Visit note: online motion-parts brand, 24 V gear motor

The customer sells drives over the web to people who build feeders, small conveyors and display turntables. They want their own brushed DC gear motor, 50,000 a year, at under 14 US dollars ex works. Most returns today are for noise, slack shafts and parcel damage.

The listing will read: 36 mm, 24 V, 53:1, 94 rpm nominal, 88 rpm at the rated 0.69 N m, about 15 W drawn. It must run either way, continuously, in a dry room up to 40 °C, and survive a stall at 4.46 N m. Their driver gives 6 A and has the fuse and current limit. Leads are soldered on by the user.

Fit:
- Gearbox 36 mm across, for existing clamps. The motor behind it may reach 42 mm.
- Output face: centring pilot 22 mm, 1.6 mm high, shaft on its centre, four M3 threads on a 28 mm circle. Users' screws enter 4 mm.
- Shaft end 17.5 mm from the mounting face. Existing hubs grip its last 8 mm with a ten-tooth serration, 4.6 mm over the teeth, 60° grooves 0.5 mm deep.
- At most 115 mm from shaft tip to terminals, and 400 g.

Shaft loads: 45 N sideways at 10 mm from the face, 25 N pull, and 100 N push while a hub goes on.

Quality:
- Side play at the shaft tip up to 0.1 mm, end play 0.4 mm, backlash 2°.
- 55 dB(A) at half a metre, unloaded.
- 500 hours at rated load.
- A 1 m drop in its carton.
- They would like to print IP40.

Our works makes small motors and gearboxes. It has no powder press, and it cannot roll serrations.

The designer's answer:

**What the ratings mean at the shaft**

At 88 rpm, 0.69 N m is 6.4 W out of about 15 W in. Stall sets the strength: 4.46 N m, more than six times the rated torque. The motor can give hardly more, so I fit no clutch, and every piece from rotor to hub must carry stall.

**Fifty-three to one inside 36 mm**

An offset spur train is the simple choice. A last wheel of 20 mm pitch diameter is about what fits, and at stall one tooth takes 4.46 / 0.010 = 446 N. Three planets share the load, and the shaft stays on the pilot's centre, so I choose planetary stages.

Two stages would need 7.3:1 each. With a 44-tooth ring of module 0.6 that means a 7-tooth sun, whose root of about 3.1 mm leaves no metal round a 3.17 mm motor shaft. Three stages with sun 16, planets 14 and ring 44 give 3.75 each, and 3.75³ = 52.7.

A slower, larger motor with only two such stages would need 0.69 / (14.1 × 0.75) = 65 mN m, against 20 mN m here. Torque follows active volume, so a 230 g motor would grow to about 750 g. The limit is 400 g.

The pinion sits directly on the motor shaft. A separate input shaft with a 4 mm bearing and a 12 mm coupling would stretch the unit from 102 to 118 mm, past the 115 mm allowed.

**One ring, and teeth sized stage by stage**

All stages share one steel ring, 10.2 mm long, broached in one go. Teeth cast into the housing would save a piece, but even 0.5° of draft changes each flank by 0.09 mm over that length, more than the 0.04 mm by which I thin the teeth for backlash.

The planets orbit at 9.3 mm, so a sun works at 4.96 mm radius. With 87% efficiency a stage (65% in all), stall puts about 9, 28 and 92 N on each sun mesh. Counting only the planets' full-height tooth width and a form factor of 0.35:
- First stage, 2 mm wide: 9 / (1.6 × 0.6 × 0.35) = 27 MPa. Acetal bears that and runs quietly where speed is highest.
- Second stage, 2 mm wide: 28 / (1.6 × 0.6 × 0.35) = 83 MPa. This is too much for acetal, so it is steel.
- Third stage, 3 mm wide: 92 / (2.6 × 0.6 × 0.35) = 168 MPa in hardened steel.

Without a powder press, the steel planets, pinion and sun carriers are metal injection moulded. The planet pins are bought 3 mm bearing rollers. The two sun carriers have no bearings and centre themselves on their planets. Their suns are 0.1 mm longer than the planets they drive, so the suns' ends space the carriers. A graded thrust washer leaves 0.15 mm of float in the stack.

**A shaft that outlives a stall**

The hub fixes the serration's root at 3.6 mm. At stall the shear there is 16 × 4,460 / (π × 3.6³) = 487 MPa. Steel at 30 HRC would yield in shear at about 450 MPa, so the shaft is 42CrMo4 hardened to 45 HRC. The serration is milled, and its full depth ends 1.2 mm short of the 8 mm step.

Two ball bearings would suit the side load, but at this price a plain bush is better if it can bear it. One oil-filled bronze bush, 8 mm bore by 8 mm long, sees a mean 45 / (8 × 7.7) = 0.73 MPa at 37 mm/s. The load hangs 12.25 mm ahead of the bush's middle, so until it beds in the front edge sees 0.73 × (1 + 6 × 12.25 / 7.7) = 7.7 MPa. Oil-filled bronze bears that at so low a speed, but wear needs a test. The journal has 0.015 mm of play, which becomes 0.05 mm of rock at the load and 0.08 mm at the tip.

The hub's 100 N push goes through the retaining ring and shim into the bush flange. From its middle position the shaft moves back only 0.1 mm, less than the stack's float, so the gears stay unloaded. The 25 N pull relies on two press fits: the shaft's square in the carrier, and the bush in the housing, 0.03 mm tight.

**Zinc nose, nylon joint, steel can**

Bosses, gussets and pilot would be slow to cut from bar 50,000 times. The housing is therefore a zinc die casting, with the pilot, seats, end faces, threads and screw holes machined. Walls beside the ring are just under 2 mm, and slots core out the hub behind the bosses.

A moulded glass-filled nylon adapter joins it to the can. Its 32.35 mm spigot enters a 32.4 mm mouth, and its 13.05 mm bore takes the can's 13 mm boss. At nominal sizes these two fits let the pinion sit 0.05 mm off centre, before the play of the rotor's bushes.

Parcel drops load this joint. At an assumed 100 g, the 230 g motor pulls 230 N about 25 mm behind it, or roughly 230 N on one of two M3 screws 25 mm apart. The can wall is 1 mm, so the screw holes are extruded into collars with 1.8 mm of thread.

**Magnetism, winding and heat**

Five coils of 120 turns make 1,200 conductors. With an estimated 0.21 mWb a pole, that gives 1,200 × 0.00021 / 2π = 0.040 N m per ampere. At 0.63 A and 6.5 ohms the rotor turns at (23.5 − 4.1) / 0.040 = 485 rad/s, which is 88 rpm at the output. Stall draws 23.5 / 6.5 = 3.6 A, inside the driver's 6 A. Less the idle current, that could give 0.14 N m at the rotor, some 7% above the 0.13 N m on which the 4.46 N m rests.

Half of each pole's flux returns through one side of the can. A 1 mm wall over the 26 mm magnets would need 4 T, which steel cannot carry. A rolled ring, 0.8 mm thick, brings this to about 2.2 T, where steel is just saturated. It costs less than drawing a thicker can, and makes the motor 37.4 mm across, which the 42 mm limit allows.

The motor turns 15.1 − 9.7 = 5.4 W into heat. A closed can with about 0.0067 m² of surface, shedding 10 W/m²K, would run some 80 K above the room. I open vents in the can and rear cover so that air reaches the rear end of the winding. Left open, vents 6 and 3 mm wide would lose IP40, which must keep out a 1 mm wire. So the flux ring runs on 8 mm behind the magnets and covers the can's vents with slits 0.8 mm wide, pierced before it is rolled. The brush holder has slits of the same width behind the cover's vents. This adds no piece, but leaves a little under half of the vents' area open.

**Brushes that keep pressing**

Each copper-graphite brush rides on a phosphor bronze leaf of about 0.17 N/mm. The leaf is bent past its seat and starts near 0.6 N, so after 2.5 mm of wear it still presses with nearly 0.2 N. Coil springs in brush tubes would add pieces and labour. Current passes from tab to leaf, brush and bar, and returns the same way. There is no internal cable. A ring varistor on the commutator damps sparking.

**Order of assembly and service**

The core is pressed on its shaft, insulated and given its commutator, then wound, fused, skimmed and balanced. Magnets are glued against tongues lanced from the can, with a hairpin spring holding them while the glue sets. The rotor stands in the end cap, the can goes over it, and its rim is staked.

In the gearbox, bush and ring are pressed in first. The 26 mm output carrier then passes through the ring's 26.3 mm bore and is clipped. The stages follow from the rear with grease. Pointed tooth ends let the pinion find mesh, and four radial screws close the joint. Removing them opens the gearbox. The staked motor is replaced whole, brushes included.

**Against the brief**

- 24 V and 53:1: met, with 52.7:1. 94 rpm nominal: to be tested. The sums give 102.6 rpm unloaded and 88 rpm at rated torque. 94 rpm falls at about 0.4 N m, and the customer must say which load is meant.
- 88 rpm at 0.69 N m, 15 W: to be tested. The sums give both, but they rest on an estimated flux, and the iron is saturated at about 2.2 T. They also assume a cold motor. Field and warm running must be worked out, and the flux ring thickened if need be.
- Stall at 4.46 N m: the stresses worked out above are bearable, but the shaft's leaves out the notch effect of its sharp grooves. Their life under repeated stalls must be worked out, and the whole unit tested. A 6 A limit alone lets the full 3.6 A flow: 24 × 3.6 = 86 W of heat, which scorches the winding and could start a fire. As a condition of release I therefore specify that the driver cuts off after 1 s above 1.5 A, and stays off until it is reset. In that second the hottest coils, 3 g and 5.6 ohms each with 60% of the current, gain (0.6 × 3.6)² × 5.6 / (3 × 0.385) = 23 K. Just under 1.5 A nothing trips, yet the winding makes 1.5² × 6.5 = 14.6 W, so a slower cut-off nearer 0.63 A must be worked out too. The customer has yet to confirm that the driver can be set so.
- Gearbox 36 mm, motor 37.4 mm of 42, length 102 mm of 115: met. The barrel tapers by 0.3 mm, so existing clamps must be tried on it.
- Mass: about 330 g estimated, to be weighed.
- Pilot, M3 circle and serration: met, with 5 mm of mounting thread and 8.8 mm of full-depth grooves.
- Push: met by the retaining ring and bush flange, as 100 N on the groove's 4.7 mm² shoulder is only 21 MPa. Side load: the bush bears it by calculation, its wear is to be tested. Pull: to be tested, since only press fits hold the shaft and the bush against it.
- End play: met, at 0.2 mm of the 0.4 mm allowed. Tip play: to be tested. It is 0.08 mm at nominal sizes, but 0.005 mm more play in the bush would bring it to the 0.1 mm limit, so journals must be matched to the fitted bores.
- Backlash: estimated at 1.2°, near 1.5° with the largest planet bores, to be tested.
- Noise, 500 hours, continuous running either way at 40 °C and the carton drop: to be tested. The tabs stand 6.5 mm beyond the can, so the carton's tray, not drawn yet, must hold the unit by its housing and can, and leave 10 mm free behind the rim.
- IP40: met by size. The widest openings are the 0.8 mm slits, and the gap round the shaft's rear end is (4.5 − 3.17) / 2 = 0.67 mm, so a 1 mm wire stays out. The flux ring's seam lies over whole can wall. The run at 40 °C must show whether enough air still passes the slits.
- Soldered leads: each tab has an eye. Whether its holder bears the soldering heat is to be tested.
- Price: not costed; quotes must show that it stays under 14 US dollars. Plain bushes, the cast housing, the single ring and the rolled flux ring serve it.

design.py (build123d, millimetres) builds the pieces and their assembly, and ends with product, the parts list, where each made piece names the folder of its shop programs. Its other words: bodies: what moves as one, the first standing still; joins: how the copies of a body hold; joints: a tree, each at 0 in the pose drawn; flexible: thin and springy; couples: gears, screws, belts and cables; springs: their two ends; order: each copy with the way it comes from, and how far; show: about six seconds of the product at work; stands: false if it is held, hung or bolted down; mounted: what a wall, door or bench holds; planet: wheels on a carrier; in_place: wound, tied or threaded where it sits; yearly: how many are made in a year; spec: the ratings, loads, sizes and flows of such a product; drives: what moves each axis; tools: tool points with their payload; tolerances: datums, sizes and fits that matter, by piece. Part 1 of 2:

FILE: design.py
"""Brushed DC gear motor, 36 mm: 24 V, two poles, five slots, three planetary stages, 52.7:1, nominally 94 rpm.

Every piece is built along its own z, which points to the rear of the unit.
Places along the axis (names that end in _AT) count from the mounting face.
"""
from math import acos, cos, degrees, hypot, pi, radians, sin, sqrt, tan

from build123d import *


# Housing
HOUSING_D, HOUSING_L = 36, 25
BARREL_DRAFT, NOSE_DRAFT = 0.5, 1
PILOT_D, PILOT_H = 22, 1.6  # output face of 36 mm planetary gearboxes: pilot 22, four M3 on PCD 28
HUB_D = 22.6
BOSS_W, BOSS_H = 7, 6.4
BOSS_ANGLES = (45, 135, 225, 315)
UP_AND_DOWN, BOTH_SIDES = (90, 270), (0, 180)
MOUNT_PCD, MOUNT_THREAD, MOUNT_DRILL = 28, 3, 2.5
MOUNT_THREAD_L, MOUNT_DRILL_L = 5, 6
GUSSET_ANGLES = [boss + step for boss in BOSS_ANGLES for step in (30, 60)]
GUSSET_R, GUSSET_AT, GUSSET_TOP, GUSSET_ROOT = 17.2, 1, 0.9, 1.4
FRONT_WALL, POCKET_D, MOUTH_D, RECESS_D, RING_LEAD = 1.1, 28.6, 32.4, 16.2, 0.6
CORING_R, CORING_W, CORING_ARC, CORING_L = 8.9, 2.4, 58, 5.8  # cores out the hub behind the bosses
KEY_W, KEY_H, KEY_PLAY = 3, 1.5, 0.1  # clocks the adapter, on the far side
LEAD_IN, BLEND = 0.3, 0.3
GATE_SINK, GATE_DRAFT = 0.5, 15  # the mouldings' gate stubs lie below the faces that seat or run
CASE_SCREW_AT, CASE_SCREW_D, CASE_SCREW_HEAD = 22.8, 2, 3.5
CASE_SCREW_L, CASE_SCREW_HOLE, CASE_SCREW_SINK = 6, 2.2, 3.7
CASE_SCREW_PILOT, CASE_SCREW_PILOT_L = 1.7, 5

# Output shaft and its bearing
SHAFT_D, SHAFT_PLAY = 8, 0.015  # 0.05 of rock at the rated load's place, 0.08 at the tip
TIP_AT, STEP_AT, SHAFT_EDGE, STEP_EDGE, STEP_BLEND = -17.5, -7.5, 0.4, 0.2, 0.4
SPLINE_D, SPLINE_TEETH, SPLINE_DEPTH, SPLINE_ANGLE = 4.6, 10, 0.5, 60
SPLINE_RUN_OUT = 1.2
SQUARE_W, SQUARE_PRESS, SQUARE_PILOT = 6, 0.04, 5.9  # the journal ends in a square, pressed into the carrier: 160 MPa at stall
# ISO 2795 bush, drawn as fitted: it is sold with a bore of 8.02 (F7), which the press closes on to a sizing mandrel of 8.00
BUSH_D, BUSH_L, BUSH_FLANGE_D, BUSH_FLANGE_T, BUSH_PRESS = 12, 8, 16, 2, 0.03
SHIM_D, SHIM_BORE, SHIM_T = 11, 8.1, 0.3
CLIP_T, CLIP_GROOVE_D, CLIP_GROOVE_W = 0.8, 7.6, 0.9  # DIN 471, 8 x 0.8
CLIP_W, CLIP_OFFSET, CLIP_GAP, CLIP_LUG_D, CLIP_EYE_D, CLIP_LUG_AT = 1.2, 0.3, 0.8, 2.8, 1.2, (5.3, 1.6)
CLIP_ANGLE, END_FLOAT = 300, 0.1  # the float is set with shims of graded thickness

# Gearing: three like stages in one knurled ring, packed with grease
MODULE, PRESSURE_ANGLE = 0.6, 20
SUN_TEETH, PLANET_TEETH, RING_TEETH = 16, 14, 44
SHIFT, RING_SHIFT, BACKLASH = 0.3, 0.85, 0.04
TIP_RELIEF = 0.06
TOOTH_LEAD, SUN_LEAD, PLANET_LEAD = 0.3, 0.3, 0.2  # the teeth's ends are this much lower and thinner, over these lengths
ORBIT_R, PLANET_ANGLES = 9.3, (0, 120, 240)
RING_D, RING_TIP_D, RING_ROOT_D, RING_PRESS = 32, 26.3, 28.8, 0.06
NARROW_FACE, WIDE_FACE = 2, 3  # of the planets, whose pins reach right through them
SIDE_PLAY = 0.1  # the suns are this much longer, and their ends space the carriers
STAGE_GAP = 0.05  # at each sun's end and at the thrust washer, whose thickness is graded: a planet lifts 0.35 at most, a sixth of its width
CARRIER_D, CARRIER_T, OUTPUT_CARRIER_D, OUTPUT_CARRIER_T = 25, 1.5, 26, 2.5
CARRIER_HUB_D, CARRIER_HUB_L, CARRIER_BORE = 11, 1, 4
PINION_ROOM_D, PINION_ROOM_L = 12, 0.6
PIN_D, PIN_HOLE, PIN_EDGE, PLANET_BORE, ACETAL_BORE = 3, 2.98, 0.15, 3.07, 3.12
PIN_HOLE_BAND, PLANET_BORE_BAND = 0.01, 0.035  # each way; the steel planets' bores set most of the backlash
SHORT_PIN_L, LONG_PIN_L = CARRIER_T + NARROW_FACE, OUTPUT_CARRIER_T + WIDE_FACE  # pressed in until they meet the anvil under the plate
PINION_FACE, PINION_HUB_D, PINION_L, PINION_BORE = 3, 7, 4.3, 3.145  # reamed H7, a press fit on the h6 rotor shaft
PLANET_GATE_R, PLANET_GATE_D = 2.75, 1.4  # well of the acetal planet's gate, under a tooth
THRUST_D, THRUST_BORE, THRUST_T = 32, 12, 0.25
STAGE_RATIO = 1 + RING_TEETH / SUN_TEETH
RATIO = STAGE_RATIO ** 3

# Ratings, in V, A, ohms, N m and N; the output turns at 102 rpm unloaded and at 88 under its rated torque
VOLTS, BRUSH_DROP, IDLE_AMPS, MOTOR_OHMS, TORQUE_CONSTANT = 24, 0.5, 0.13, 6.5, 0.04
MOTOR_RATED, MOTOR_STALL, EFFICIENCY = 0.02, 0.13, 0.65
RATED_AMPS = IDLE_AMPS + MOTOR_RATED / TORQUE_CONSTANT
RATED_SPEED = round(degrees((VOLTS - BRUSH_DROP - RATED_AMPS * MOTOR_OHMS) / TORQUE_CONSTANT) / RATIO)  # degrees a second
RATED_TORQUE, STALL_TORQUE = (round(torque * RATIO * EFFICIENCY, 2) for torque in (MOTOR_RATED, MOTOR_STALL))
SIDE_LOAD, SIDE_LOAD_AT, AXIAL_LOAD, PRESS_ON = 45, -10, 25, 100

# Adapter
ADAPTER_T = 3
SPIGOT_D, SPIGOT_L, SPIGOT_WALL = 32.35, 4.1, 1.8
ADAPTER_BORE, ADAPTER_RIB, ADAPTER_BOSS_W, ADAPTER_BOSS_R = 13.05, 1.6, 4.4, 10.2
SPIGOT_BAND, ADAPTER_BORE_BAND = 0.085, 0.055  # each way; these two push fits centre the pinion in the ring gear
MOTOR_SCREW_PITCH, MOTOR_SCREW_D, MOTOR_SCREW_L = 25, 3, 6  # 540 motor face: boss 13, two M3 at 25
MOTOR_SCREW_HOLE, MOTOR_SCREW_ROOM = 3.4, 7.8
ADAPTER_GATE_R, ADAPTER_GATE_D = 12.5, 4  # well of the gate, in the motor face

# Can, flux ring and magnets; names that end in _Z count from the can's front face
CAN_D, CAN_L, CAN_T, CAN_CORNER = 35.8, 50, 1, 2.2
CAN_BORE = CAN_D - 2 * CAN_T
CAN_BOSS_D, CAN_BOSS_H, CAN_BOSS_HOLE, DRAW_R = 13, 4.5, 6, 0.5
VENT_Z, VENT_W, VENT_L = 34.8, 6, 16
STAKE_W, STAKE_DEPTH, STAKE_REACH, STAKE_DENT, STAKE_DENT_L = 2.4, 0.4, 0.7, 0.2, 1.4
COVER_SEAT_D, COVER_SEAT_L, NOTCH_W = 34.6, 1.8, 4  # the notch sets the brushes' timing, on the far side
NECK_D, NECK_H, NECK_BORE = 3.7, 0.8, 2.5  # collars of the two M3 threads, extruded from the metal of their holes
FLUX_Z, FLUX_L, FLUX_T, FLUX_GAP = 3.1, 36.5, 0.8, 1.2  # runs on behind the magnets, over the can's vents
GRILLE_W, GRILLE_ANGLES = 0.8, [side + step for side in UP_AND_DOWN for step in range(-24, 25, 6)]  # slits that keep a 1 mm wire out of the vents
DIMPLE_Z, DIMPLE_W, DIMPLE_H, DIMPLE_HOLE, DIMPLE_R = 10.3, 2.8, 0.3, 3, 0.6
MAGNET_Z, MAGNET_L, MAGNET_BORE, MAGNET_GAP, GLUE = 5.5, 26, 24.2, 11, 0.03
LANCE_L, LANCE_DROP, END_STOP_ARC, SIDE_STOP_W = 2.2, 1.2, 10, 6  # tongues under the flux ring that locate the magnets
SPRING_WIRE, SPRING_LEG, SPRING_Y, SPRING_Z, SPRING_SEAT = 1, 16, 14.3, 12, 0.3
SPRING_R = (MAGNET_GAP - SPRING_WIRE) / 2 + SPRING_SEAT
MOTOR_BUSH_BORE, MOTOR_BUSH_PRESS, MOTOR_BUSH_L = 3.2, 0.04, 4.5  # the bore as sized after pressing
BOSS_BAND = 0.025  # each way, on the drawn seats of these bushes

# Rotor
ROTOR_SHAFT_D, KNURL_D, KNURL_LEAD = 3.17, 3.3, 0.5
ROTOR_END_AT = 82.8
SLOTS, LAMINATIONS, LAMINATION_T, STACK_Z = 5, 44, 0.5, 7.5
ROTOR_D, YOKE_R, SHOE_R, TOOTH_W, SLOT_MOUTH, LAMINATION_BORE = 23.2, 4.2, 10.2, 3, 2, 3.25
INTERLOCK_R, INTERLOCK_D, INTERLOCK_H, INTERLOCK_PRESS = 7.5, 1, 0.25, 0.02  # half-sheared pegs, one on each tooth
INSULATOR_D, INSULATOR_T, GUARD_H = 22, 0.8, 2
LINER_T, LINER_DRAFT, LINER_GAP = 0.6, 0.5, 0.2  # the two insulators' liners meet in the middle of the stack
SLEEVE_D, SLEEVE_L, PLASTIC_BORE = 5.2, 5.8, 3.1
DOG_W, DOG_L, DOG_PLAY, DOG_ROOM = 1.6, 1, 0.06, 0.2  # the commutator's dog lies in a notch of the sleeve, and times the bars to the slots
COIL_X, COIL_W, COIL_H, COIL_SPAN, COIL_R, LEAD_D = 2.7, 3, 2.4, 8.2, 9.4, 0.3
COIL_STEP, COIL_WINDOW, COIL_CROSSING, COIL_EDGE = 0.9, 4.5, 5.2, 0.8
LEAD_R, LEAD_ANGLES = 6, (14, 23)  # a lead passes over the commutator's flange, and comes down beside its hook
TURNS, WIRE_D = 120, 0.2  # 5.6 ohms a coil, 6.5 at the terminals; 0.21 mWb a pole, 40 mN m an ampere
COMMUTATOR_D, COMMUTATOR_L, COMMUTATOR_BORE, COMMUTATOR_FLANGE_D, COMMUTATOR_FLANGE_T = 8, 12.5, 3.2, 10.8, 2.1
BAR_T, BAR_L, SKIM, SKIM_FROM, SLIT_W, SLIT_DEPTH = 0.6, 8.6, 0.1, 3.5, 0.4, 0.4  # lengths on a bar count from its hook's nose
HOOK_W, HOOK_L, HOOK_RELIEF = 1.4, 2.2, 0.5
CLAW_L, TOE_W, TOE_DROP, TOE_L = 1, 1.2, 1, 0.9  # two claws in front and a sunk toe behind are buried in the resin
BAR_R = COMMUTATOR_D / 2 + SKIM
VARISTOR_D, VARISTOR_BORE, VARISTOR_T = 12.4, 8.4, 1
WASHER_D, WASHER_BORE, WASHER_T = 7, 3.2, 0.5  # graded, to leave the rotor 0.4 of end float
SLOT_ANGLES = [k * 360 / SLOTS for k in range(SLOTS)]
TOOTH_ANGLE = 180 / SLOTS
STACK_L = LAMINATIONS * LAMINATION_T
LINER_L = (STACK_L - LINER_GAP) / 2

# Rear cover and brush gear
COVER_BOSS_D, COVER_BOSS_H = 10, 4.8
COVER_D, COVER_T, COVER_HOLE = COVER_SEAT_D - 0.05, 1, 4.5
REAR_VENT_R, REAR_VENT_W, REAR_VENT_ARC = 11.5, 3, 50
REAR_SLIT_RADII = (10.6, 12.4)  # of the holder's slits, behind the cover's vents
HOLDER_D, HOLDER_T, HOLDER_BORE, HOLDER_RIM_T, HOLDER_H = 33.6, 1.5, 11, 1.2, 2.9
PEG_R, PEG_D, PEG_HOLE, PEG_HEAD_D, PEG_HEAD_T = 13, 2, 2.1, 3.4, 0.7  # four pegs of the holder are hot-staked over the cover
POST_L, POST_W, POST_H, POST_PRESS, BLOCK_L, BLOCK_Y = 6.4, 2.2, 1.2, 0.06, 7, 13
TAB_R, TAB_W, TAB_T, TAB_END_AT = 14.5, 4, 0.5, 84.5
TAB_EYE_L, TAB_EYE_W, TAB_EYE_FROM_END = 2.6, 1.8, 2.5
TAB_NOSE_W, TAB_NOSE_L = 2, 1.2
TAB_EAR, TAB_NICK, TAB_NICK_L = 0.5, 0.3, 0.8  # ears staked from the tab's edges on to its post
TAB_HEAD_W, TAB_HEAD_L, TAB_PRESS = 6, 5, 0.06
LEAF_T, LEAF_W, LEAF_X, LEAF_BEND, LEAF_TIP = 0.2, 4.4, 8, 1, 3
JAW_W, JAW_H, JAW_BEND, JAW_PRESS, JAW_RELIEF = 2.2, 1.4, 0.4, 0.06, 0.2  # two sprung jaws of the leaf grip the brush's tail
BRUSH_W, BRUSH_H, BRUSH_TAIL_W, BRUSH_TAIL_H, BRUSH_TAIL_L = 3, 4, 2.2, 2.5, 1.7

# Places along the axis
AXIS_HEIGHT = CAN_D / 2 + FLUX_T
BUSH_END_AT = BUSH_L - PILOT_H
SEAT_AT = BUSH_END_AT + SHIM_T + END_FLOAT
CLIP_AT = -PILOT_H - SHIM_T - CLIP_T
CARRIER_3_AT = SEAT_AT + CARRIER_HUB_L
CARRIER_2_AT = CARRIER_3_AT + LONG_PIN_L + SIDE_PLAY + STAGE_GAP
CARRIER_1_AT = CARRIER_2_AT + SHORT_PIN_L + SIDE_PLAY + STAGE_GAP
SHAFT_END_AT = CARRIER_3_AT + OUTPUT_CARRIER_T - SIDE_PLAY
RING_AT = CARRIER_3_AT + OUTPUT_CARRIER_T
PINION_AT = CARRIER_1_AT + CARRIER_T - SIDE_PLAY
THRUST_AT = HOUSING_L - SPIGOT_L - THRUST_T
RING_L = THRUST_AT - RING_AT - 3 * STAGE_GAP
KEY_AT = HOUSING_L - KEY_H - KEY_PLAY
CAN_AT = HOUSING_L + ADAPTER_T
STACK_AT = CAN_AT + STACK_Z
COMMUTATOR_AT = STACK_AT + STACK_L + SLEEVE_L
HOOK_AT = COMMUTATOR_AT + COMMUTATOR_FLANGE_T - BAR_T
COVER_AT = CAN_AT + CAN_L - COVER_SEAT_L
TAB_AT = COVER_AT - HOLDER_H - TAB_HEAD_L
BRUSH_AT = TAB_AT + TAB_HEAD_L / 2
ROTOR_SHAFT_L = ROTOR_END_AT - PINION_AT

ON_BASE = (Align.CENTER, Align.CENTER, Align.MIN)
UNDER_TOP = (Align.CENTER, Align.CENTER, Align.MAX)
FROM_LEFT = (Align.MIN, Align.CENTER)


def polar(radius, angle):
    return radius * cos(radians(angle)), radius * sin(radians(angle))


def slope(height, angle):
    return height * tan(radians(angle))


def turned_by(angles):
    return [Rot(0, 0, angle) for angle in angles]


def outline(corners, plane=Plane.XZ):
    """A closed sketch through corners (u, v) or (u, v, corner radius)."""
    with BuildSketch(plane) as sketch:
        Polygon(*[corner[:2] for corner in corners], align=None)
        for u, v, radius in [corner for corner in corners if len(corner) == 3]:
            fillet(sketch.vertices().sort_by_distance((u, v, 0))[0], radius)
    return sketch.sketch


def sleeve_section(outside, bore, length, edge):
    """Half section of a bush or pin with broken outer edges."""
    r = outside / 2
    return outline([(bore / 2, 0), (r - edge, 0), (r, edge), (r, length - edge), (r - edge, length), (bore / 2, length)])


def gate_well(radius, size):
    """The hollow round a gate, on +x, in a face at z = 0 that looks to -z."""
    with BuildPart() as well:
        with BuildSketch():
            with Locations((radius, 0)):
                Circle(size / 2)
        extrude(amount=GATE_SINK, taper=GATE_DRAFT)
    return well.part


def flank(teeth, shift, thinning, low, high, steps=5):
    """(radius, degrees from the tooth's middle) along an involute flank."""
    alpha = radians(PRESSURE_ANGLE)
    pitch_r = MODULE * teeth / 2
    half = (MODULE * (pi / 2 + 2 * shift * tan(alpha)) - thinning) / (2 * pitch_r) + tan(alpha) - alpha
    radii = [low + (high - low) * (k / steps) ** 1.5 for k in range(steps + 1)]
    rolls = [acos(pitch_r * cos(alpha) / r) for r in radii]
    return [(r, degrees(half - tan(roll) + roll)) for r, roll in zip(radii, rolls)]


def toothed(teeth, side, crest_r, floor_r, first=0):
    """Teeth with the flank `side`, an arc over each crest and an arc through each floor."""
    pitch = 360 / teeth
    (low, low_angle), (high, high_angle) = side[0], side[-1]
    with BuildSketch() as sketch:
        with BuildLine():
            for middle in [first + k * pitch for k in range(teeth)]:
                Spline(*[polar(r, middle - angle) for r, angle in side])
                ThreePointArc(polar(high, middle - high_angle), polar(crest_r, middle), polar(high, middle + high_angle))
                Spline(*[polar(r, middle + angle) for r, angle in reversed(side)])
                ThreePointArc(polar(low, middle + low_angle), polar(floor_r, middle + pitch / 2), polar(low, middle + pitch - low_angle))
        make_face()
    return sketch.sketch


def gear_outline(teeth, lead=0):
    """A shifted spur gear with round roots; one tooth points along +x. At their ends the teeth are lower and thinner by lead."""
    tip = MODULE * (teeth / 2 + 1 + SHIFT) - TIP_RELIEF - lead
    root = MODULE * (teeth / 2 - 1.25 + SHIFT) - lead / 3
    start = MODULE * teeth / 2 * cos(radians(PRESSURE_ANGLE)) + 0.01
    return toothed(teeth, flank(teeth, SHIFT, BACKLASH + lead, start, tip), tip, root)


def pointed_gear(teeth, face, front, rear=0):
    """Teeth from z = 0 to face, pointed over the lengths front and rear so that they find their way into mesh."""
    full, end = gear_outline(teeth), gear_outline(teeth, TOOTH_LEAD)
    with BuildPart() as gear:
        extrude(Pos(0, 0, front) * full, face - front - rear)
        loft([end, Pos(0, 0, front) * full], ruled=True)
        if rear:
            loft([Pos(0, 0, face - rear) * full, Pos(0, 0, face) * end], ruled=True)
    return gear.part


def ring_flank(steps=5):
    return flank(RING_TEETH, RING_SHIFT, -BACKLASH, RING_TIP_D / 2, RING_ROOT_D / 2 - 0.1, steps)


# ---------------------------------------------------------------- gearbox

def roots(nose):
    """The upright edges at which bosses and gussets meet the hub."""
    def on_hub(place):
        return abs(hypot(place.X, place.Y) - HUB_D / 2 - slope(place.Z, NOSE_DRAFT)) < 0.01
    return [edge for edge in nose.edges() if all(on_hub(edge @ k) for k in (0, 0.5, 1))
            and abs((edge @ 0).Z - (edge @ 1).Z) > 1 and abs(edge.center().Y) > 1]


def housing_outside(stock=0):
    """Barrel, hub, bosses and gussets as the die forms them, with stock on the end faces."""
    barrel_r = HOUSING_D / 2 - slope(HOUSING_L - BOSS_H, BARREL_DRAFT)
    nose, rear = PILOT_H + stock, HOUSING_L + stock
    with BuildPart() as body:
        revolve(outline([(0, -nose), (HUB_D / 2 - slope(nose, NOSE_DRAFT), -nose), (HUB_D / 2 + slope(BOSS_H, NOSE_DRAFT), BOSS_H),
                         (HOUSING_D, BOSS_H), (HOUSING_D, rear), (0, rear)]), Axis.Z)
        with BuildSketch(Plane.XY.offset(BOSS_H)):
            with Locations(*turned_by(BOSS_ANGLES)):
                SlotCenterPoint((HUB_D / 2, 0), (MOUNT_PCD / 2, 0), BOSS_W)
        extrude(amount=-BOSS_H - stock, taper=NOSE_DRAFT)
        inner = PILOT_D / 2 - 1
        for angle in GUSSET_ANGLES:
            for z, reach, width in ((BOSS_H, GUSSET_R, GUSSET_ROOT), (GUSSET_AT, HUB_D / 2 - 0.1, GUSSET_TOP)):
                with BuildSketch(Plane.XY.offset(z).rotated((0, 0, angle))):
                    with Locations((inner, 0)):
                        Rectangle(reach - inner, width, align=FROM_LEFT)
            loft()
        shoulder = body.faces().filter_by(Plane.XY).sort_by(Axis.Z)[-2]
        fillet(shoulder.inner_wires()[0].edges() + roots(body.part), BLEND)
        revolve(outline([(0, -nose), (barrel_r - BLEND, -nose), (barrel_r - BLEND, BOSS_H - 0.1), (barrel_r, BOSS_H + BLEND),
                         (HOUSING_D / 2 + slope(stock, BARREL_DRAFT), rear), (0, rear)]), Axis.Z, mode=Mode.INTERSECT)
    return body.part


def arc_slots(radius, width, arc, middles):
    with BuildSketch() as slots:
        for middle in middles:
            with BuildLine(mode=Mode.PRIVATE):
                path = CenterArc((0, 0), radius, middle - arc / 2, arc)
            SlotArc(path, width)
    return slots.sketch


def coring():
    """The cored slots behind the bosses."""
    with BuildPart() as slots:
        extrude(Pos(0, 0, BOSS_H + FRONT_WALL) * arc_slots(CORING_R, CORING_W, CORING_ARC, BOSS_ANGLES), CORING_L, dir=(0, 0, -1), taper=3)
        fillet(slots.edges().group_by(Axis.Z)[0], 2 * BLEND)
    return slots.part


def housing_pocket():
    """Corners of the cast pocket in which the output carrier turns."""
    floor = BOSS_H + FRONT_WALL
    return [(POCKET_D / 2 - slope(RING_AT - floor, 3), floor, 0.8), (POCKET_D / 2, RING_AT)]


def key_outline(play=0):
    with BuildSketch() as sketch:
        with Locations((SPIGOT_D / 2 - 1, 0)):
            Rectangle(4, KEY_W + play, align=FROM_LEFT)
    return sketch.sketch


def make_housing():
    with BuildPart() as housing:
        add(housing_outside())
        # pilot
        revolve(outline([(PILOT_D / 2 - LEAD_IN, -PILOT_H), (HUB_D, -PILOT_H), (HUB_D, 0), (PILOT_D / 2, 0),
                         (PILOT_D / 2, LEAD_IN - PILOT_H)]), Axis.Z, mode=Mode.SUBTRACT)
        # bush seat, carrier pocket, ring seat and mouth
        flange_r, flange_z, ring_end = RECESS_D / 2, BUSH_FLANGE_T - PILOT_H, RING_AT + RING_L
        revolve(outline([
            (0, -PILOT_H), (flange_r, -PILOT_H), (flange_r, flange_z), (BUSH_D / 2 + LEAD_IN, flange_z), (BUSH_D / 2, flange_z + LEAD_IN),
            (BUSH_D / 2, BOSS_H + FRONT_WALL), *housing_pocket(), (RING_D / 2, RING_AT), (RING_D / 2, ring_end - RING_LEAD), (MOUTH_D / 2, ring_end),
            (MOUTH_D / 2, HOUSING_L - LEAD_IN), (MOUTH_D / 2 + LEAD_IN, HOUSING_L), (0, HOUSING_L)]), Axis.Z, mode=Mode.SUBTRACT)
        # mounting threads
        for angle in BOSS_ANGLES:
            centre = (*polar(MOUNT_PCD / 2, angle), 0)
            hole = outline([(0, 0), (MOUNT_THREAD / 2, 0), (MOUNT_THREAD / 2, MOUNT_THREAD_L), (MOUNT_DRILL / 2, MOUNT_THREAD_L),
                            (MOUNT_DRILL / 2, MOUNT_DRILL_L), (0, MOUNT_DRILL_L + 0.3 * MOUNT_DRILL)], Plane(centre, (1, 0, 0), (0, -1, 0)))
            revolve(hole, Axis(centre, (0, 0, 1)), mode=Mode.SUBTRACT)
        # countersunk holes of the case screws
        with Locations(*[turn * Pos(HOUSING_D / 2, 0, CASE_SCREW_AT) * Rot(0, 90, 0) for turn in turned_by(BOSS_ANGLES)]):
            CounterSinkHole(CASE_SCREW_HOLE / 2, CASE_SCREW_SINK / 2, 3, 90)
        extrude(Pos(0, 0, KEY_AT) * key_outline(KEY_PLAY), HOUSING_L - KEY_AT, mode=Mode.SUBTRACT)
        add(coring(), mode=Mode.SUBTRACT)
    return housing.part


def make_output_bush():
    r, flange_r = (BUSH_D + BUSH_PRESS) / 2, BUSH_FLANGE_D / 2
    with BuildPart() as bush:
        revolve(outline([(SHAFT_D / 2, 0), (flange_r - LEAD_IN, 0), (flange_r, LEAD_IN), (flange_r, BUSH_FLANGE_T), (r, BUSH_FLANGE_T),
                         (r, BUSH_L - LEAD_IN), (r - LEAD_IN, BUSH_L), (SHAFT_D / 2 + LEAD_IN, BUSH_L), (SHAFT_D / 2, BUSH_L - LEAD_IN)]), Axis.Z)
    return bush.part


def spline_groove(length):
    """One groove of the output serration, on +x; it ends in the cutter's cone."""
    floor, depth = SPLINE_D / 2 - SPLINE_DEPTH, 2 * SPLINE_DEPTH
    half = slope(depth, SPLINE_ANGLE / 2)
    with BuildPart() as groove:
        extrude(outline([(floor, 0), (floor + depth, -half), (floor + depth, half)], Plane.XY), length)
        revolve(outline([(floor, 0), (floor + depth, 0), (floor + depth, half)], Plane.XY.offset(length)), Axis((0, 0, length), (1, 0, 0)), 180)
    return groove.part


def make_output_shaft():
    """One piece from the tip at z = 0: spline, 8 mm step and journal, and the carrier's square behind a shoulder."""
    r, tip_r = (SHAFT_D - SHAFT_PLAY) / 2, SPLINE_D / 2
    step, groove_end, shoulder, length = (x - TIP_AT for x in (STEP_AT, CLIP_AT + CLIP_T, SEAT_AT, SHAFT_END_AT))
    groove_start = groove_end - CLIP_GROOVE_W
    with BuildPart() as shaft:
        revolve(outline([
            (0, 0), (tip_r - SHAFT_EDGE, 0), (tip_r, SHAFT_EDGE), (tip_r, step, STEP_BLEND), (r - STEP_EDGE, step), (r, step + STEP_EDGE),
            (r, groove_start), (CLIP_GROOVE_D / 2, groove_start), (CLIP_GROOVE_D / 2, groove_end), (r, groove_end),
            (r, length - SHAFT_EDGE), (r - SHAFT_EDGE, length), (0, length)]), Axis.Z)
        with PolarLocations(0, SPLINE_TEETH):
            add(spline_groove(step - SPLINE_RUN_OUT), mode=Mode.SUBTRACT)
        with BuildSketch(Plane.XY.offset(shoulder)):
            Circle(SHAFT_D)
            Rectangle(SQUARE_W, SQUARE_W, mode=Mode.SUBTRACT)
        extrude(amount=length - shoulder, mode=Mode.SUBTRACT)
    return shaft.part


def flat_ring(outside, bore, thickness):
    with BuildPart() as ring:
        with BuildSketch():
            Circle(outside / 2)
            Circle(bore / 2, mode=Mode.SUBTRACT)
        extrude(amount=thickness)
    return ring.part


def make_shim():
    return flat_ring(SHIM_D, SHIM_BORE, SHIM_T)


def make_thrust_washer():
    return flat_ring(THRUST_D, THRUST_BORE, THRUST_T)


def make_circlip():
    """DIN 471, 8 x 0.8, as it sits in its groove."""
    with BuildPart() as clip:
        with BuildSketch():
            with Locations((-CLIP_OFFSET, 0)):
                Circle(CLIP_GROOVE_D / 2 + CLIP_W)
            with Locations(CLIP_LUG_AT, (CLIP_LUG_AT[0], -CLIP_LUG_AT[1])):
                Circle(CLIP_LUG_D / 2)
                Circle(CLIP_EYE_D / 2, mode=Mode.SUBTRACT)
            Circle(CLIP_GROOVE_D / 2, mode=Mode.SUBTRACT)
            Rectangle(SHAFT_D, CLIP_GAP, align=FROM_LEFT, mode=Mode.SUBTRACT)
        extrude(amount=CLIP_T)
    return clip.part


def make_ring_gear():
    with BuildPart() as ring:
        revolve(sleeve_section(RING_D + RING_PRESS, RING_TIP_D - 1, RING_L, LEAD_IN), Axis.Z)
        spaces = toothed(RING_TEETH, ring_flank(), RING_ROOT_D / 2, RING_TIP_D / 2, first=180 / RING_TEETH)
        extrude(spaces, RING_L, mode=Mode.SUBTRACT)
        with Locations((0, 0, RING_L)):  # leads the planets in
            Cone(RING_TIP_D / 2 - 1, RING_TIP_D / 2 + LEAD_IN, 1 + LEAD_IN, align=UNDER_TOP, mode=Mode.SUBTRACT)
    return ring.part


def planet(face, bore=PLANET_BORE):
    """Alike on both sides, with pointed teeth and a coned mouth."""
    r = bore / 2
    with BuildPart() as gear:
        add(pointed_gear(PLANET_TEETH, face, PLANET_LEAD, PLANET_LEAD))
        revolve(outline([(0, 0), (r + LEAD_IN, 0), (r, PIN_EDGE), (r, face - PIN_EDGE), (r + LEAD_IN, face), (0, face)]), Axis.Z, mode=Mode.SUBTRACT)
    return gear.part


def make_first_planet():
    with BuildPart() as gear:
        add(planet(NARROW_FACE, ACETAL_BORE))
        add(gate_well(PLANET_GATE_R, PLANET_GATE_D), mode=Mode.SUBTRACT)
    return gear.part


def make_second_planet():
    return planet(NARROW_FACE)


def make_third_planet():
    return planet(WIDE_FACE)


def pin_centres():
    return [polar(ORBIT_R, angle) for angle in PLANET_ANGLES]


def pinion_room():
    """The hollow in the first carrier's rear face that keeps it off the pinion."""
    r, floor = PINION_ROOM_D / 2, CARRIER_T - PINION_ROOM_L
    with BuildPart() as room:
        revolve(outline([(0, floor), (r, floor, BLEND), (r, CARRIER_T), (0, CARRIER_T)]), Axis.Z)
    return room.part


def sun_carrier(face, hollow, pin_hole=PIN_HOLE):
    """A carrier plate with the sun on its front that drives planets of this face."""
    sun_l = face + SIDE_PLAY
    with BuildPart() as carrier:
        Cylinder(CARRIER_D / 2, CARRIER_T, align=ON_BASE)
        add(Pos(0, 0, -sun_l) * pointed_gear(SUN_TEETH, sun_l, SUN_LEAD))
        with Locations(*[(x, y, CARRIER_T) for x, y in pin_centres()]):
            CounterSinkHole(pin_hole / 2, PIN_HOLE / 2 + PIN_EDGE, CARRIER_T, 90)
        Hole(CARRIER_BORE / 2)  # keeps the walls even, and holds grease
        if hollow:
            add(pinion_room(), mode=Mode.SUBTRACT)
    return carrier.part


def make_first_carrier():
    return sun_carrier(NARROW_FACE, hollow=True)


def make_second_carrier():
    return sun_carrier(WIDE_FACE, hollow=False)


def square_hole():
    with BuildSketch() as hole:
        Rectangle(SQUARE_W - SQUARE_PRESS, SQUARE_W - SQUARE_PRESS)
        Circle((SHAFT_D - SHAFT_PLAY - SQUARE_PRESS) / 2, mode=Mode.INTERSECT)
    return hole.sketch


def make_output_carrier():
    r, hub_r, bore_r, top = OUTPUT_CARRIER_D / 2, CARRIER_HUB_D / 2, SQUARE_PILOT / 2, OUTPUT_CARRIER_T
    with BuildPart() as carrier:
        revolve(outline([(bore_r + SHAFT_EDGE, -CARRIER_HUB_L), (hub_r, -CARRIER_HUB_L), (hub_r, 0, STEP_BLEND), (r - LEAD_IN, 0), (r, LEAD_IN),
                         (r, top), (bore_r, top), (bore_r, SHAFT_EDGE - CARRIER_HUB_L)]), Axis.Z)
        extrude(square_hole(), top, both=True, mode=Mode.SUBTRACT)
        with Locations(*[(x, y, top) for x, y in pin_centres()]):
            CounterSinkHole(PIN_HOLE / 2, PIN_HOLE / 2 + PIN_EDGE, top, 90)
    return carrier.part


def planet_pin(length):
    with BuildPart() as pin:
        revolve(sleeve_section(PIN_D, 0, length, PIN_EDGE), Axis.Z)
    return pin.part


def make_short_pin():
    return planet_pin(SHORT_PIN_L)


def make_long_pin():
    return planet_pin(LONG_PIN_L)


def pinion(bore=PINION_BORE):
    with BuildPart() as gear:
        add(pointed_gear(SUN_TEETH, PINION_FACE, SUN_LEAD))
        with BuildSketch(Plane.XY.offset(PINION_FACE)):
            Circle(PINION_HUB_D / 2)
        extrude(amount=PINION_L - PINION_FACE, taper=2)
        with Locations((0, 0, PINION_L)):
            CounterSinkHole(bore / 2, PINION_BORE / 2 + LEAD_IN, PINION_L, 90)
    return gear.part


def make_pinion():
    return pinion()


def pilot_places():
    """Mouths of the case screws' pilot holes in the adapter, z outward."""
    return [turn * Pos(SPIGOT_D / 2, 0, CASE_SCREW_AT - HOUSING_L) * Rot(0, 90, 0) for turn in turned_by(BOSS_ANGLES)]


def adapter_pockets():
    """Pockets between the ribs, and room for the motor screws' heads"""
    with BuildPart() as pockets:
        with BuildSketch() as plan:
            Circle(SPIGOT_D / 2 - SPIGOT_WALL)
            Circle(ADAPTER_BORE / 2 + ADAPTER_RIB, mode=Mode.SUBTRACT)
            for angle in (0, *BOSS_ANGLES[:2]):
                Rectangle(SPIGOT_D, ADAPTER_RIB, rotation=angle, mode=Mode.SUBTRACT)
            with Locations(*[turn * Pos(ADAPTER_BOSS_R, 0) for turn in turned_by(BOSS_ANGLES)]):
                Rectangle(SPIGOT_D / 2, ADAPTER_BOSS_W, align=FROM_LEFT, mode=Mode.SUBTRACT)
            with Locations(*[turn * Pos(MOTOR_SCREW_PITCH / 2, 0) for turn in turned_by(UP_AND_DOWN)]):
                Rectangle(MOTOR_SCREW_ROOM, MOTOR_SCREW_ROOM, align=FROM_LEFT)
            fillet(plan.vertices(), 2 * BLEND)
        extrude(amount=-SPIGOT_L, taper=-1)
        fillet(pockets.edges().group_by(Axis.Z)[-1], 0.4)
    return pockets.part


def make_adapter():
    """Rim from z = 0 to the motor face; the ribbed spigot stands on its front."""
    with BuildPart() as adapter:
        revolve(outline([(0, -SPIGOT_L), (SPIGOT_D / 2 - LEAD_IN, -SPIGOT_L), (SPIGOT_D / 2 - slope(SPIGOT_L, 0.6), LEAD_IN - SPIGOT_L), (SPIGOT_D / 2, 0, BLEND),
                         (HOUSING_D / 2, 0), (HOUSING_D / 2 - slope(ADAPTER_T, 1), ADAPTER_T, 0.3), (0, ADAPTER_T)]), Axis.Z)
        add(adapter_pockets(), mode=Mode.SUBTRACT)
        # key and bore for the can's boss
        with BuildSketch():
            add(key_outline())
            Circle(HOUSING_D / 2 - 0.1, mode=Mode.INTERSECT)
        extrude(amount=-KEY_H)
        bore_r = ADAPTER_BORE / 2
        revolve(outline([(0, -SPIGOT_L), (bore_r + slope(SPIGOT_L, 1), -SPIGOT_L), (bore_r, 0), (bore_r, ADAPTER_T - 0.6),
                         (bore_r + 0.6, ADAPTER_T), (0, ADAPTER_T)]), Axis.Z, mode=Mode.SUBTRACT)
        with Locations(*motor_screw_centres()):
            Cylinder(MOTOR_SCREW_HOLE / 2, ADAPTER_T, align=ON_BASE, mode=Mode.SUBTRACT)
        with Locations(*pilot_places()):
            Cylinder(CASE_SCREW_PILOT / 2, CASE_SCREW_PILOT_L, align=UNDER_TOP, mode=Mode.SUBTRACT)
        add(Pos(0, 0, ADAPTER_T) * Rot(180, 0, 0) * gate_well(ADAPTER_GATE_R, ADAPTER_GATE_D), mode=Mode.SUBTRACT)
    return adapter.part


def cross_recess(top, span, depth):
    """The cross of a Phillips head whose crown lies at z = top."""
    with BuildPart() as recess:
        wing = outline([(-span / 2, top), (-span / 6, top - depth), (span / 6, top - depth), (span / 2, top)])
        for turn in turned_by((0, 90)):
            extrude(turn * wing, span / 9, both=True)
    return recess.part


def make_case_screw():
    r, head_r = CASE_SCREW_D / 2, CASE_SCREW_HEAD / 2
    with BuildPart() as screw:
        revolve(outline([(0, 0), (head_r, 0), (r, r - head_r), (r, LEAD_IN - CASE_SCREW_L), (r - LEAD_IN, -CASE_SCREW_L), (0, -CASE_SCREW_L)]), Axis.Z)
        add(cross_recess(0, 2, 1), mode=Mode.SUBTRACT)
    return screw.part


def make_motor_screw():
    """ISO 7380-2, M3: the flange spreads the clamp load on the nylon."""
    r, flange_r, flange_t, head_r, head_h = MOTOR_SCREW_D / 2, 3.45, 0.6, 2.6, 1.65
    with BuildPart() as screw:
        revolve(outline([(0, head_h), (1.6, head_h, 1), (head_r, flange_t), (flange_r, flange_t, 0.3), (flange_r, 0), (r, 0),
                         (r, LEAD_IN - MOTOR_SCREW_L), (r - LEAD_IN, -MOTOR_SCREW_L), (0, -MOTOR_SCREW_L)]), Axis.Z)
        with BuildSketch(Plane.XY.offset(head_h)):
            RegularPolygon(1, 6, major_radius=False)
        extrude(amount=-1.1, mode=Mode.SUBTRACT)
    return screw.part


# ---------------------------------------------------------------- stator

def can_faces(length=CAN_L, hole=CAN_BOSS_HOLE):
    """Corners of the can's outer and inner face, from the boss's hole to the rim."""
    r, boss_r, t = CAN_D / 2, CAN_BOSS_D / 2, CAN_T
    outer = [(hole / 2, -CAN_BOSS_H), (boss_r, -CAN_BOSS_H, DRAW_R + t), (boss_r, 0, DRAW_R), (r, 0, CAN_CORNER), (r, length)]
    inner = [(hole / 2, t - CAN_BOSS_H), (boss_r - t, t - CAN_BOSS_H, DRAW_R), (boss_r - t, t, DRAW_R + t), (r - t, t, CAN_CORNER - t), (r - t, length)]
    return outer, inner


def motor_screw_centres():
    return [(0, MOTOR_SCREW_PITCH / 2), (0, -MOTOR_SCREW_PITCH / 2)]


def end_stop(angle, drop):
    """The wall ahead of a magnet's front face, with its rear edge pushed in by drop."""
    r, root = CAN_D / 2, MAGNET_Z - LANCE_L
    section = outline([(r, root), (r - drop, MAGNET_Z), (r - CAN_T - drop, MAGNET_Z), (r - CAN_T, root)], Plane.XZ.rotated((0, 0, angle - END_STOP_ARC / 2)))
    with BuildPart() as tongue:
        revolve(section, Axis.Z, END_STOP_ARC)
    return tongue.part


def side_stop(side):
    """Sections of the window and the tongue at the upper edge of the magnet on this side."""
    tip, root = side * MAGNET_GAP / 2, side * (MAGNET_GAP / 2 - LANCE_L)
    (root_out, root_in), (tip_out, tip_in) = ([sqrt(size ** 2 / 4 - x ** 2) for size in (CAN_D, CAN_BORE)] for x in (root, tip))
    plane = Plane.XY.offset(MAGNET_Z + MAGNET_L / 2)
    return (outline([(root, 0), (tip, 0), (tip, CAN_D), (root, CAN_D)], plane),
            outline([(root, root_out), (tip, tip_out - LANCE_DROP), (tip, tip_in - LANCE_DROP), (root, root_in)], plane))


def can(staked):
    outer, inner = can_faces()
    r, seat_z = CAN_D / 2, CAN_L - COVER_SEAT_L
    with BuildPart() as shell:
        revolve(outline(outer + inner[::-1]), Axis.Z)
        with BuildSketch(Plane.XZ):  # a vent each side
            with Locations((0, VENT_Z)):
                SlotOverall(VENT_L, VENT_W)
        extrude(amount=CAN_D, both=True, mode=Mode.SUBTRACT)
        with BuildSketch(Plane.XZ):  # takes the flux ring's dimple
            with Locations((0, DIMPLE_Z)):
                RectangleRounded(DIMPLE_HOLE, DIMPLE_HOLE, DIMPLE_R)
        extrude(amount=-CAN_D, mode=Mode.SUBTRACT)
        with Locations(*motor_screw_centres()):
            Cylinder(NECK_D / 2, CAN_T + NECK_H, align=ON_BASE)
            Hole(MOTOR_SCREW_D / 2, CAN_T + NECK_H)
        with Locations((0, 0, CAN_L)):  # the rear cover's seat, with its steel shoulder, and the timing notch
            Cylinder(COVER_SEAT_D / 2, COVER_SEAT_L, align=UNDER_TOP, mode=Mode.SUBTRACT)
            Box(CAN_D, NOTCH_W, COVER_SEAT_L, align=(Align.MIN, Align.CENTER, Align.MAX), mode=Mode.SUBTRACT)
        if staked:
            # lanced tongues: two ahead of each magnet, and one at its upper edge, which times the field to the notch
            for angle in BOSS_ANGLES:
                add(end_stop(angle, 0), mode=Mode.SUBTRACT)
                add(end_stop(angle, LANCE_DROP))
            for window, tongue in (side_stop(1), side_stop(-1)):
                extrude(window, SIDE_STOP_W / 2, both=True, mode=Mode.SUBTRACT)
                extrude(tongue, SIDE_STOP_W / 2, both=True)
            # four dents of the rim turn their metal in over the cover
            half, floor = STAKE_W / 2, CAN_L - STAKE_DEPTH
            dent = outline([(-half - STAKE_DEPTH, CAN_L), (-half, floor), (half, floor), (half + STAKE_DEPTH, CAN_L)])
            for turn in turned_by(BOSS_ANGLES[:2]):
                extrude(turn * dent, CAN_D, both=True, mode=Mode.SUBTRACT)
            lean = outline([(r + STAKE_DENT, CAN_L - 2 * STAKE_DENT_L), (r + STAKE_DENT, CAN_L), (r - STAKE_DENT, CAN_L)])
            for turn in turned_by(BOSS_ANGLES):
                extrude(turn * lean, half, both=True, mode=Mode.SUBTRACT)
            with Locations(*[turn * Pos(COVER_SEAT_D / 2 - STAKE_REACH, 0, floor) for turn in turned_by(BOSS_ANGLES)]):
                Box(STAKE_REACH + 0.1, STAKE_W, floor - seat_z - COVER_T, align=(Align.MIN, Align.CENTER, Align.MAX))
    return shell.part


def make_can():
    return can(staked=True)


def flux_ring(dimpled):
    """The seam lies toward -x, over the middle of a magnet, where no flux crosses it."""
    r = CAN_D / 2
    half_gap = degrees(FLUX_GAP / CAN_D)
    wall = outline([(r, 0), (r + FLUX_T, 0), (r + FLUX_T, FLUX_L), (r, FLUX_L)], Plane.XZ.rotated((0, 0, 180 + half_gap)))
    with BuildPart() as ring:
        revolve(wall, Axis.Z, 360 - 2 * half_gap)
        with Locations(*[turn * Pos(r, 0, VENT_Z - FLUX_Z) for turn in turned_by(GRILLE_ANGLES)]):  # slits over the can's vents
            Box(4 * FLUX_T, GRILLE_W, VENT_W, mode=Mode.SUBTRACT)
        if dimpled:
            for y, mode in ((r - DIMPLE_H, Mode.ADD), (r + FLUX_T - DIMPLE_H, Mode.SUBTRACT)):
                with BuildSketch(Plane.XZ.offset(-y)):
                    with Locations((0, DIMPLE_Z - FLUX_Z)):
                        RectangleRounded(DIMPLE_W, DIMPLE_W, DIMPLE_R)
                extrude(amount=-FLUX_T, mode=mode)
    return ring.part


def make_flux_ring():
    return flux_ring(dimpled=True)


def make_magnet():
    with BuildPart() as magnet:
        with BuildSketch():
            Circle(CAN_BORE / 2 - GLUE)
            Circle(MAGNET_BORE / 2, mode=Mode.SUBTRACT)
            with Locations((MAGNET_GAP / 2, 0)):
                Rectangle(CAN_D, CAN_D, align=FROM_LEFT, mode=Mode.INTERSECT)
        extrude(amount=MAGNET_L)
        chamfer(magnet.edges().filter_by(GeomType.CIRCLE), LEAD_IN)
        with Locations((SPRING_R - 0.05, SPRING_Y), (SPRING_R - 0.05, -SPRING_Y)):  # seats of the spring's leg, alike at both edges
            Hole(SPRING_WIRE / 2 + 0.05)
    return magnet.part


def make_magnet_spring():
    """A hairpin between the magnets' lower edges, which pushes their upper edges against the can's tongues."""
    r = SPRING_R
    with BuildPart() as spring:
        with BuildLine(Plane.XZ) as path:
            Line((r, SPRING_LEG), (r, 0))
            ThreePointArc((r, 0), (0, -r), (-r, 0))
            Line((-r, 0), (-r, SPRING_LEG))
        with BuildSketch(Plane((r, 0, SPRING_LEG))):
            Circle(SPRING_WIRE / 2)
        sweep(path=path.line)
    return spring.part


def motor_bush(seat):
    with BuildPart() as bush:
        revolve(sleeve_section(seat + MOTOR_BUSH_PRESS, MOTOR_BUSH_BORE, MOTOR_BUSH_L, DRAW_R), Axis.Z)
    return bush.part


def make_front_bush():
    return motor_bush(CAN_BOSS_D - 2 * CAN_T)


def make_rear_bush():
    return motor_bush(COVER_BOSS_D - 2 * COVER_T)


# ---------------------------------------------------------------- rotor

def make_rotor_shaft():
    r, start = ROTOR_SHAFT_D / 2, STACK_AT - PINION_AT
    end = start + STACK_L
    with BuildPart() as shaft:
        revolve(outline([(0, 0), (r - LEAD_IN, 0), (r, LEAD_IN), (r, start), (KNURL_D / 2, start + KNURL_LEAD), (KNURL_D / 2, end - KNURL_LEAD), (r, end),
                         (r, ROTOR_SHAFT_L - LEAD_IN), (r - LEAD_IN, ROTOR_SHAFT_L), (0, ROTOR_SHAFT_L)]), Axis.Z)
    return shaft.part


def slot_outline(inset=0.0, mouth=True):
    """The winding slot on +x, drawn in by inset."""
    with BuildSketch() as slot:
        apex = (TOOTH_W / 2 + inset) / sin(radians(TOOTH_ANGLE))
        Polygon((apex, 0), (apex + ROTOR_D, -slope(ROTOR_D, TOOTH_ANGLE)), (apex + ROTOR_D, slope(ROTOR_D, TOOTH_ANGLE)), align=None)
        Circle(SHOE_R - inset, mode=Mode.INTERSECT)
        Circle(YOKE_R + inset, mode=Mode.SUBTRACT)
        fillet(slot.vertices(), 0.9 - inset)
        if mouth:
            with Locations((SHOE_R - 2, 0)):
                Rectangle(ROTOR_D / 2 - SHOE_R + 2.6, SLOT_MOUTH, align=FROM_LEFT)
    return slot.sketch


def interlock_centres():
    return [polar(INTERLOCK_R, angle + TOOTH_ANGLE) for angle in SLOT_ANGLES]


def lamination(pegs):
    with BuildPart() as sheet:
        Cylinder(ROTOR_D / 2, LAMINATION_T, align=ON_BASE)
        Hole(LAMINATION_BORE / 2)
        for turn in turned_by(SLOT_ANGLES):
            extrude(turn * slot_outline(), LAMINATION_T, mode=Mode.SUBTRACT)
        with Locations(*interlock_centres()):
            if pegs:
                Cylinder((INTERLOCK_D + INTERLOCK_PRESS) / 2, LAMINATION_T + INTERLOCK_H, align=ON_BASE)
            Cylinder(INTERLOCK_D / 2, INTERLOCK_H if pegs else LAMINATION_T, align=ON_BASE, mode=Mode.SUBTRACT)
    return sheet.part


def make_lamination():
    """Its pegs are pressed into the pits of the next sheet as it is blanked."""
    return lamination(pegs=True)


def make_end_lamination():
    """With holes in place of pegs: it parts one pack from the next."""
    return lamination(pegs=False)


def winding_room():
    """What the insulator leaves of the slot on +x."""
    with BuildPart() as room:
        extrude(slot_outline(LINER_T), INSULATOR_T + GUARD_H)
        extrude(slot_outline(LINER_T), LINER_L, dir=(0, 0, -1), taper=LINER_DRAFT)
    return room.part


def make_insulator():
    """Lies on the stack's end at z = 0: liners go half way through the slots, sleeve and guards hold the coils' ends."""
    room = winding_room()
    with BuildPart() as insulator:
        revolve(outline([(PLASTIC_BORE / 2 + 0.15, 0), (INSULATOR_D / 2, 0), (INSULATOR_D / 2, INSULATOR_T + GUARD_H), (SHOE_R, INSULATOR_T + GUARD_H),
                         (SHOE_R, INSULATOR_T, BLEND), (SLEEVE_D / 2, INSULATOR_T, 0.2), (SLEEVE_D / 2 - slope(SLEEVE_L, 1), SLEEVE_L),
                         (PLASTIC_BORE / 2, SLEEVE_L), (PLASTIC_BORE / 2, LEAD_IN)]), Axis.Z)
        for turn in turned_by(SLOT_ANGLES):
            extrude(turn * slot_outline(mouth=False), LINER_L, dir=(0, 0, -1), taper=LINER_DRAFT)
            add(turn * room, mode=Mode.SUBTRACT)
        with Locations((0, 0, SLEEVE_L)):  # notch for the commutator's dog
            Box(SLEEVE_D, DOG_W + DOG_PLAY, DOG_L + DOG_ROOM, align=(Align.MIN, Align.CENTER, Align.MAX), mode=Mode.SUBTRACT)
    return insulator.part

def make_coil():
    """A lap coil round two teeth. Its ends pass under one neighbour and over the other; each lead is fused in a hook."""
    core = STACK_L / 2 + INSULATOR_T
    low, high = core + COIL_H, core + 2 * COIL_H
    lead_z = HOOK_AT + BAR_T + LEAD_D - STACK_AT - STACK_L / 2
    outer = [(-COIL_SPAN, low - 0.1, 2), (-COIL_STEP, low - 0.1, 0.3), (-COIL_STEP, high, 1.2), (COIL_SPAN, high, 3.5)]
    inner = [(-COIL_WINDOW, core), (COIL_STEP, core), (COIL_STEP, low), (COIL_CROSSING, low)]
    fused = [(r, lead_z + z) for r, z in ((BAR_R, -LEAD_D / 2), (BAR_R + LEAD_D, -LEAD_D / 2), (BAR_R + LEAD_D, LEAD_D), (BAR_R, LEAD_D))]
    plane = Plane.YZ.offset(COIL_X)
    over, beside = LEAD_ANGLES
    with BuildPart() as coil:
        extrude(outline(outer + [(u, -z, r) for u, z, r in reversed(outer)], plane), COIL_W, dir=(1, 0, 0))
        fillet(coil.faces().filter_by(Axis.X).edges(), COIL_EDGE)
        extrude(outline(inner + [(u, -z) for u, z in reversed(inner)], plane), COIL_W, dir=(1, 0, 0), mode=Mode.SUBTRACT)
        Cylinder(COIL_R, 2 * lead_z, mode=Mode.INTERSECT)
        for angle in (TOOTH_ANGLE, -TOOTH_ANGLE):
            Box(ROTOR_D, TOOTH_W + 2 * (LINER_T + slope(LINER_L, LINER_DRAFT)), 2 * core, rotation=(0, 0, angle), mode=Mode.SUBTRACT)
        for side in (1, -1):
            with BuildLine() as path:
                leaves = 0.4 + 0.8 * side
                FilletPolyline((COIL_X + COIL_W - 0.6, leaves, high - 1), (LEAD_R, leaves, high), (*polar(LEAD_R, side * over), lead_z + LEAD_D / 4),
                               (*polar(BAR_R + 0.6 * LEAD_D, side * beside), lead_z + LEAD_D / 4), radius=LEAD_D)
            with BuildSketch(Plane(path.wire() @ 0, z_dir=path.wire() % 0)):
                Circle(LEAD_D / 2)
            sweep(path=path.wire())
            revolve(outline(fused, Plane.XZ.rotated((0, 0, side * (beside - 2)))), Axis((0, 0, 0), (0, 0, side)), TOOTH_ANGLE - beside + 1)
    return coil.part


def bar_faces(front=-CLAW_L, rear=BAR_L + TOE_DROP + TOE_L):
    """Corners of a commutator bar's outer and inner face, from the claws to the toe."""
    r, t, knee = BAR_R, BAR_T, slope(BAR_T, 22.5)
    outer = [(r, front), (r, BAR_L, t + 0.3), (r - TOE_DROP, BAR_L + TOE_DROP, 0.3), (r - TOE_DROP, rear)]
    inner = [(r - t, front), (r - t, BAR_L - knee, 0.3), (r - t - TOE_DROP, BAR_L + TOE_DROP - knee, t + 0.3), (r - t - TOE_DROP, rear)]
    return outer, inner


def hook_corners(closed):
    """The tang stands out straight while the coils are wound, and is then folded back over the wire and fused from outside."""
    r, t, root, bend = BAR_R, BAR_T, 2 * BAR_T, 0.4 * LEAD_D
    top, end = r + LEAD_D + t, r + HOOK_L + LEAD_D
    tip = [(top, 0, t + bend), (top, HOOK_L), (top - t, HOOK_L), (top - t, t, bend)] if closed else [(end, 0), (end, t)]
    return [(r - t, root), (r - t, 0, t + bend), *tip, (r, t, bend), (r, root)]


def bar_sector(corners):
    with BuildPart() as sector:
        revolve(outline(corners, Plane.XZ.rotated((0, 0, -TOOTH_ANGLE))), Axis.Z, 2 * TOOTH_ANGLE)
    return sector.part


def commutator_bar(closed, skimmed):
    outer, inner = bar_faces()
    length, on_axis = 2 * COMMUTATOR_L, (Align.MIN, Align.CENTER, Align.CENTER)
    with BuildPart() as hook:
        add(bar_sector(hook_corners(closed)))
        Box(COMMUTATOR_D, HOOK_W, length, align=on_axis, mode=Mode.INTERSECT)
    with BuildPart() as bar:
        add(bar_sector(outer + inner[::-1]))
        with Locations(*turned_by((TOOTH_ANGLE, -TOOTH_ANGLE))):
            Box(COMMUTATOR_D, SLIT_W, length, align=on_axis, mode=Mode.SUBTRACT)
        with Locations(*[(0, side * (TOE_W + COMMUTATOR_D) / 2, BAR_L - LEAD_IN) for side in (1, -1)]):
            Box(length, COMMUTATOR_D, length, align=ON_BASE, mode=Mode.SUBTRACT)
        with Locations((0, 0, 2 * BAR_T)):  # the tang leaves from between the claws
            Box(length, HOOK_W + 2 * HOOK_RELIEF, length, align=UNDER_TOP, mode=Mode.SUBTRACT)
        add(hook.part)
        if skimmed:
            revolve(outline([(BAR_R + SKIM, SKIM_FROM - 2 * SKIM), (BAR_R - SKIM, SKIM_FROM), (BAR_R - SKIM, length), (BAR_R + SKIM, length)]), Axis.Z, mode=Mode.SUBTRACT)
    return bar.part


def make_commutator_bar():
    return commutator_bar(closed=True, skimmed=True)


def bar_places():
    return [Pos(0, 0, HOOK_AT - COMMUTATOR_AT) * Rot(0, 0, angle + TOOTH_ANGLE) for angle in SLOT_ANGLES]


def commutator_body():
    """The flange girds the bars' claws. Behind it the resin lies below the running face, and each slit runs out to the rear."""
    r, bore_r, flange_r, flange_t = COMMUTATOR_D / 2 - SKIM / 2, COMMUTATOR_BORE / 2, COMMUTATOR_FLANGE_D / 2, COMMUTATOR_FLANGE_T
    rear_r = r - slope(COMMUTATOR_L - flange_t, 0.5)
    floor = COMMUTATOR_D / 2 - SLIT_DEPTH
    slit = outline([(floor + r - rear_r, flange_t), (flange_r, flange_t), (flange_r, COMMUTATOR_L), (floor, COMMUTATOR_L)])
    with BuildPart() as body:
        revolve(outline([(bore_r + LEAD_IN, 0), (flange_r, 0), (flange_r, flange_t), (r, flange_t), (rear_r, COMMUTATOR_L - 2 * LEAD_IN),
                         (rear_r - 2 * LEAD_IN, COMMUTATOR_L), (bore_r, COMMUTATOR_L), (bore_r, LEAD_IN)]), Axis.Z)
        for turn in turned_by(SLOT_ANGLES):
            extrude(turn * slit, SLIT_W / 2, both=True, mode=Mode.SUBTRACT)
        with BuildSketch():  # the dog
            Rectangle(SLEEVE_D / 2, DOG_W, align=FROM_LEFT)
            Circle(bore_r + LEAD_IN, mode=Mode.SUBTRACT)
        extrude(amount=-DOG_L)
    return body.part


def make_commutator_hub():
    bar = commutator_bar(closed=False, skimmed=False)
    with BuildPart() as hub:
        add(commutator_body())
        with Locations(*bar_places()):
            add(bar, mode=Mode.SUBTRACT)
    return hub.part


def make_varistor():
    return flat_ring(VARISTOR_D, VARISTOR_BORE, VARISTOR_T)


def make_rotor_washer():
    return flat_ring(WASHER_D, WASHER_BORE, WASHER_T)


# ---------------------------------------------------------------- end cap

def rear_vents():
    return arc_slots(REAR_VENT_R, REAR_VENT_W, REAR_VENT_ARC, BOTH_SIDES)


def post_outlines(press=0):
    with BuildSketch() as posts:
        with Locations((0, TAB_R), (0, -TAB_R)):
            SlotOverall(POST_L + press, POST_W + press)
    return posts.sketch


def peg_centres():
    return [polar(PEG_R, angle) for angle in BOSS_ANGLES]


def cover_faces(rim=CAN_D / 2, hole=COVER_HOLE):
    """Corners of the cover's outer and inner face, from the boss's hole to the rim."""
    r, t, top = COVER_BOSS_D / 2, COVER_T, COVER_T + COVER_BOSS_H
    outer = [(hole / 2, top), (r, top, DRAW_R + t), (r, t, DRAW_R), (rim, t)]
    inner = [(hole / 2, top - t), (r - t, top - t, DRAW_R), (r - t, 0, DRAW_R + t), (rim, 0)]
    return outer, inner


def make_rear_cover():
    outer, inner = cover_faces()
    with BuildPart() as cover:
        revolve(outline(outer + inner[::-1]), Axis.Z)
        with BuildSketch():  # the lug lies in the can's timing notch
            Circle(COVER_D / 2)
            Rectangle(CAN_D, NOTCH_W - 0.1, align=FROM_LEFT)
        extrude(amount=COVER_T + COVER_BOSS_H, mode=Mode.INTERSECT)
        extrude(post_outlines(), COVER_T, mode=Mode.SUBTRACT)
        extrude(rear_vents(), COVER_T, both=True, mode=Mode.SUBTRACT)
        with Locations(*peg_centres()):
            Hole(PEG_HOLE / 2)
    return cover.part
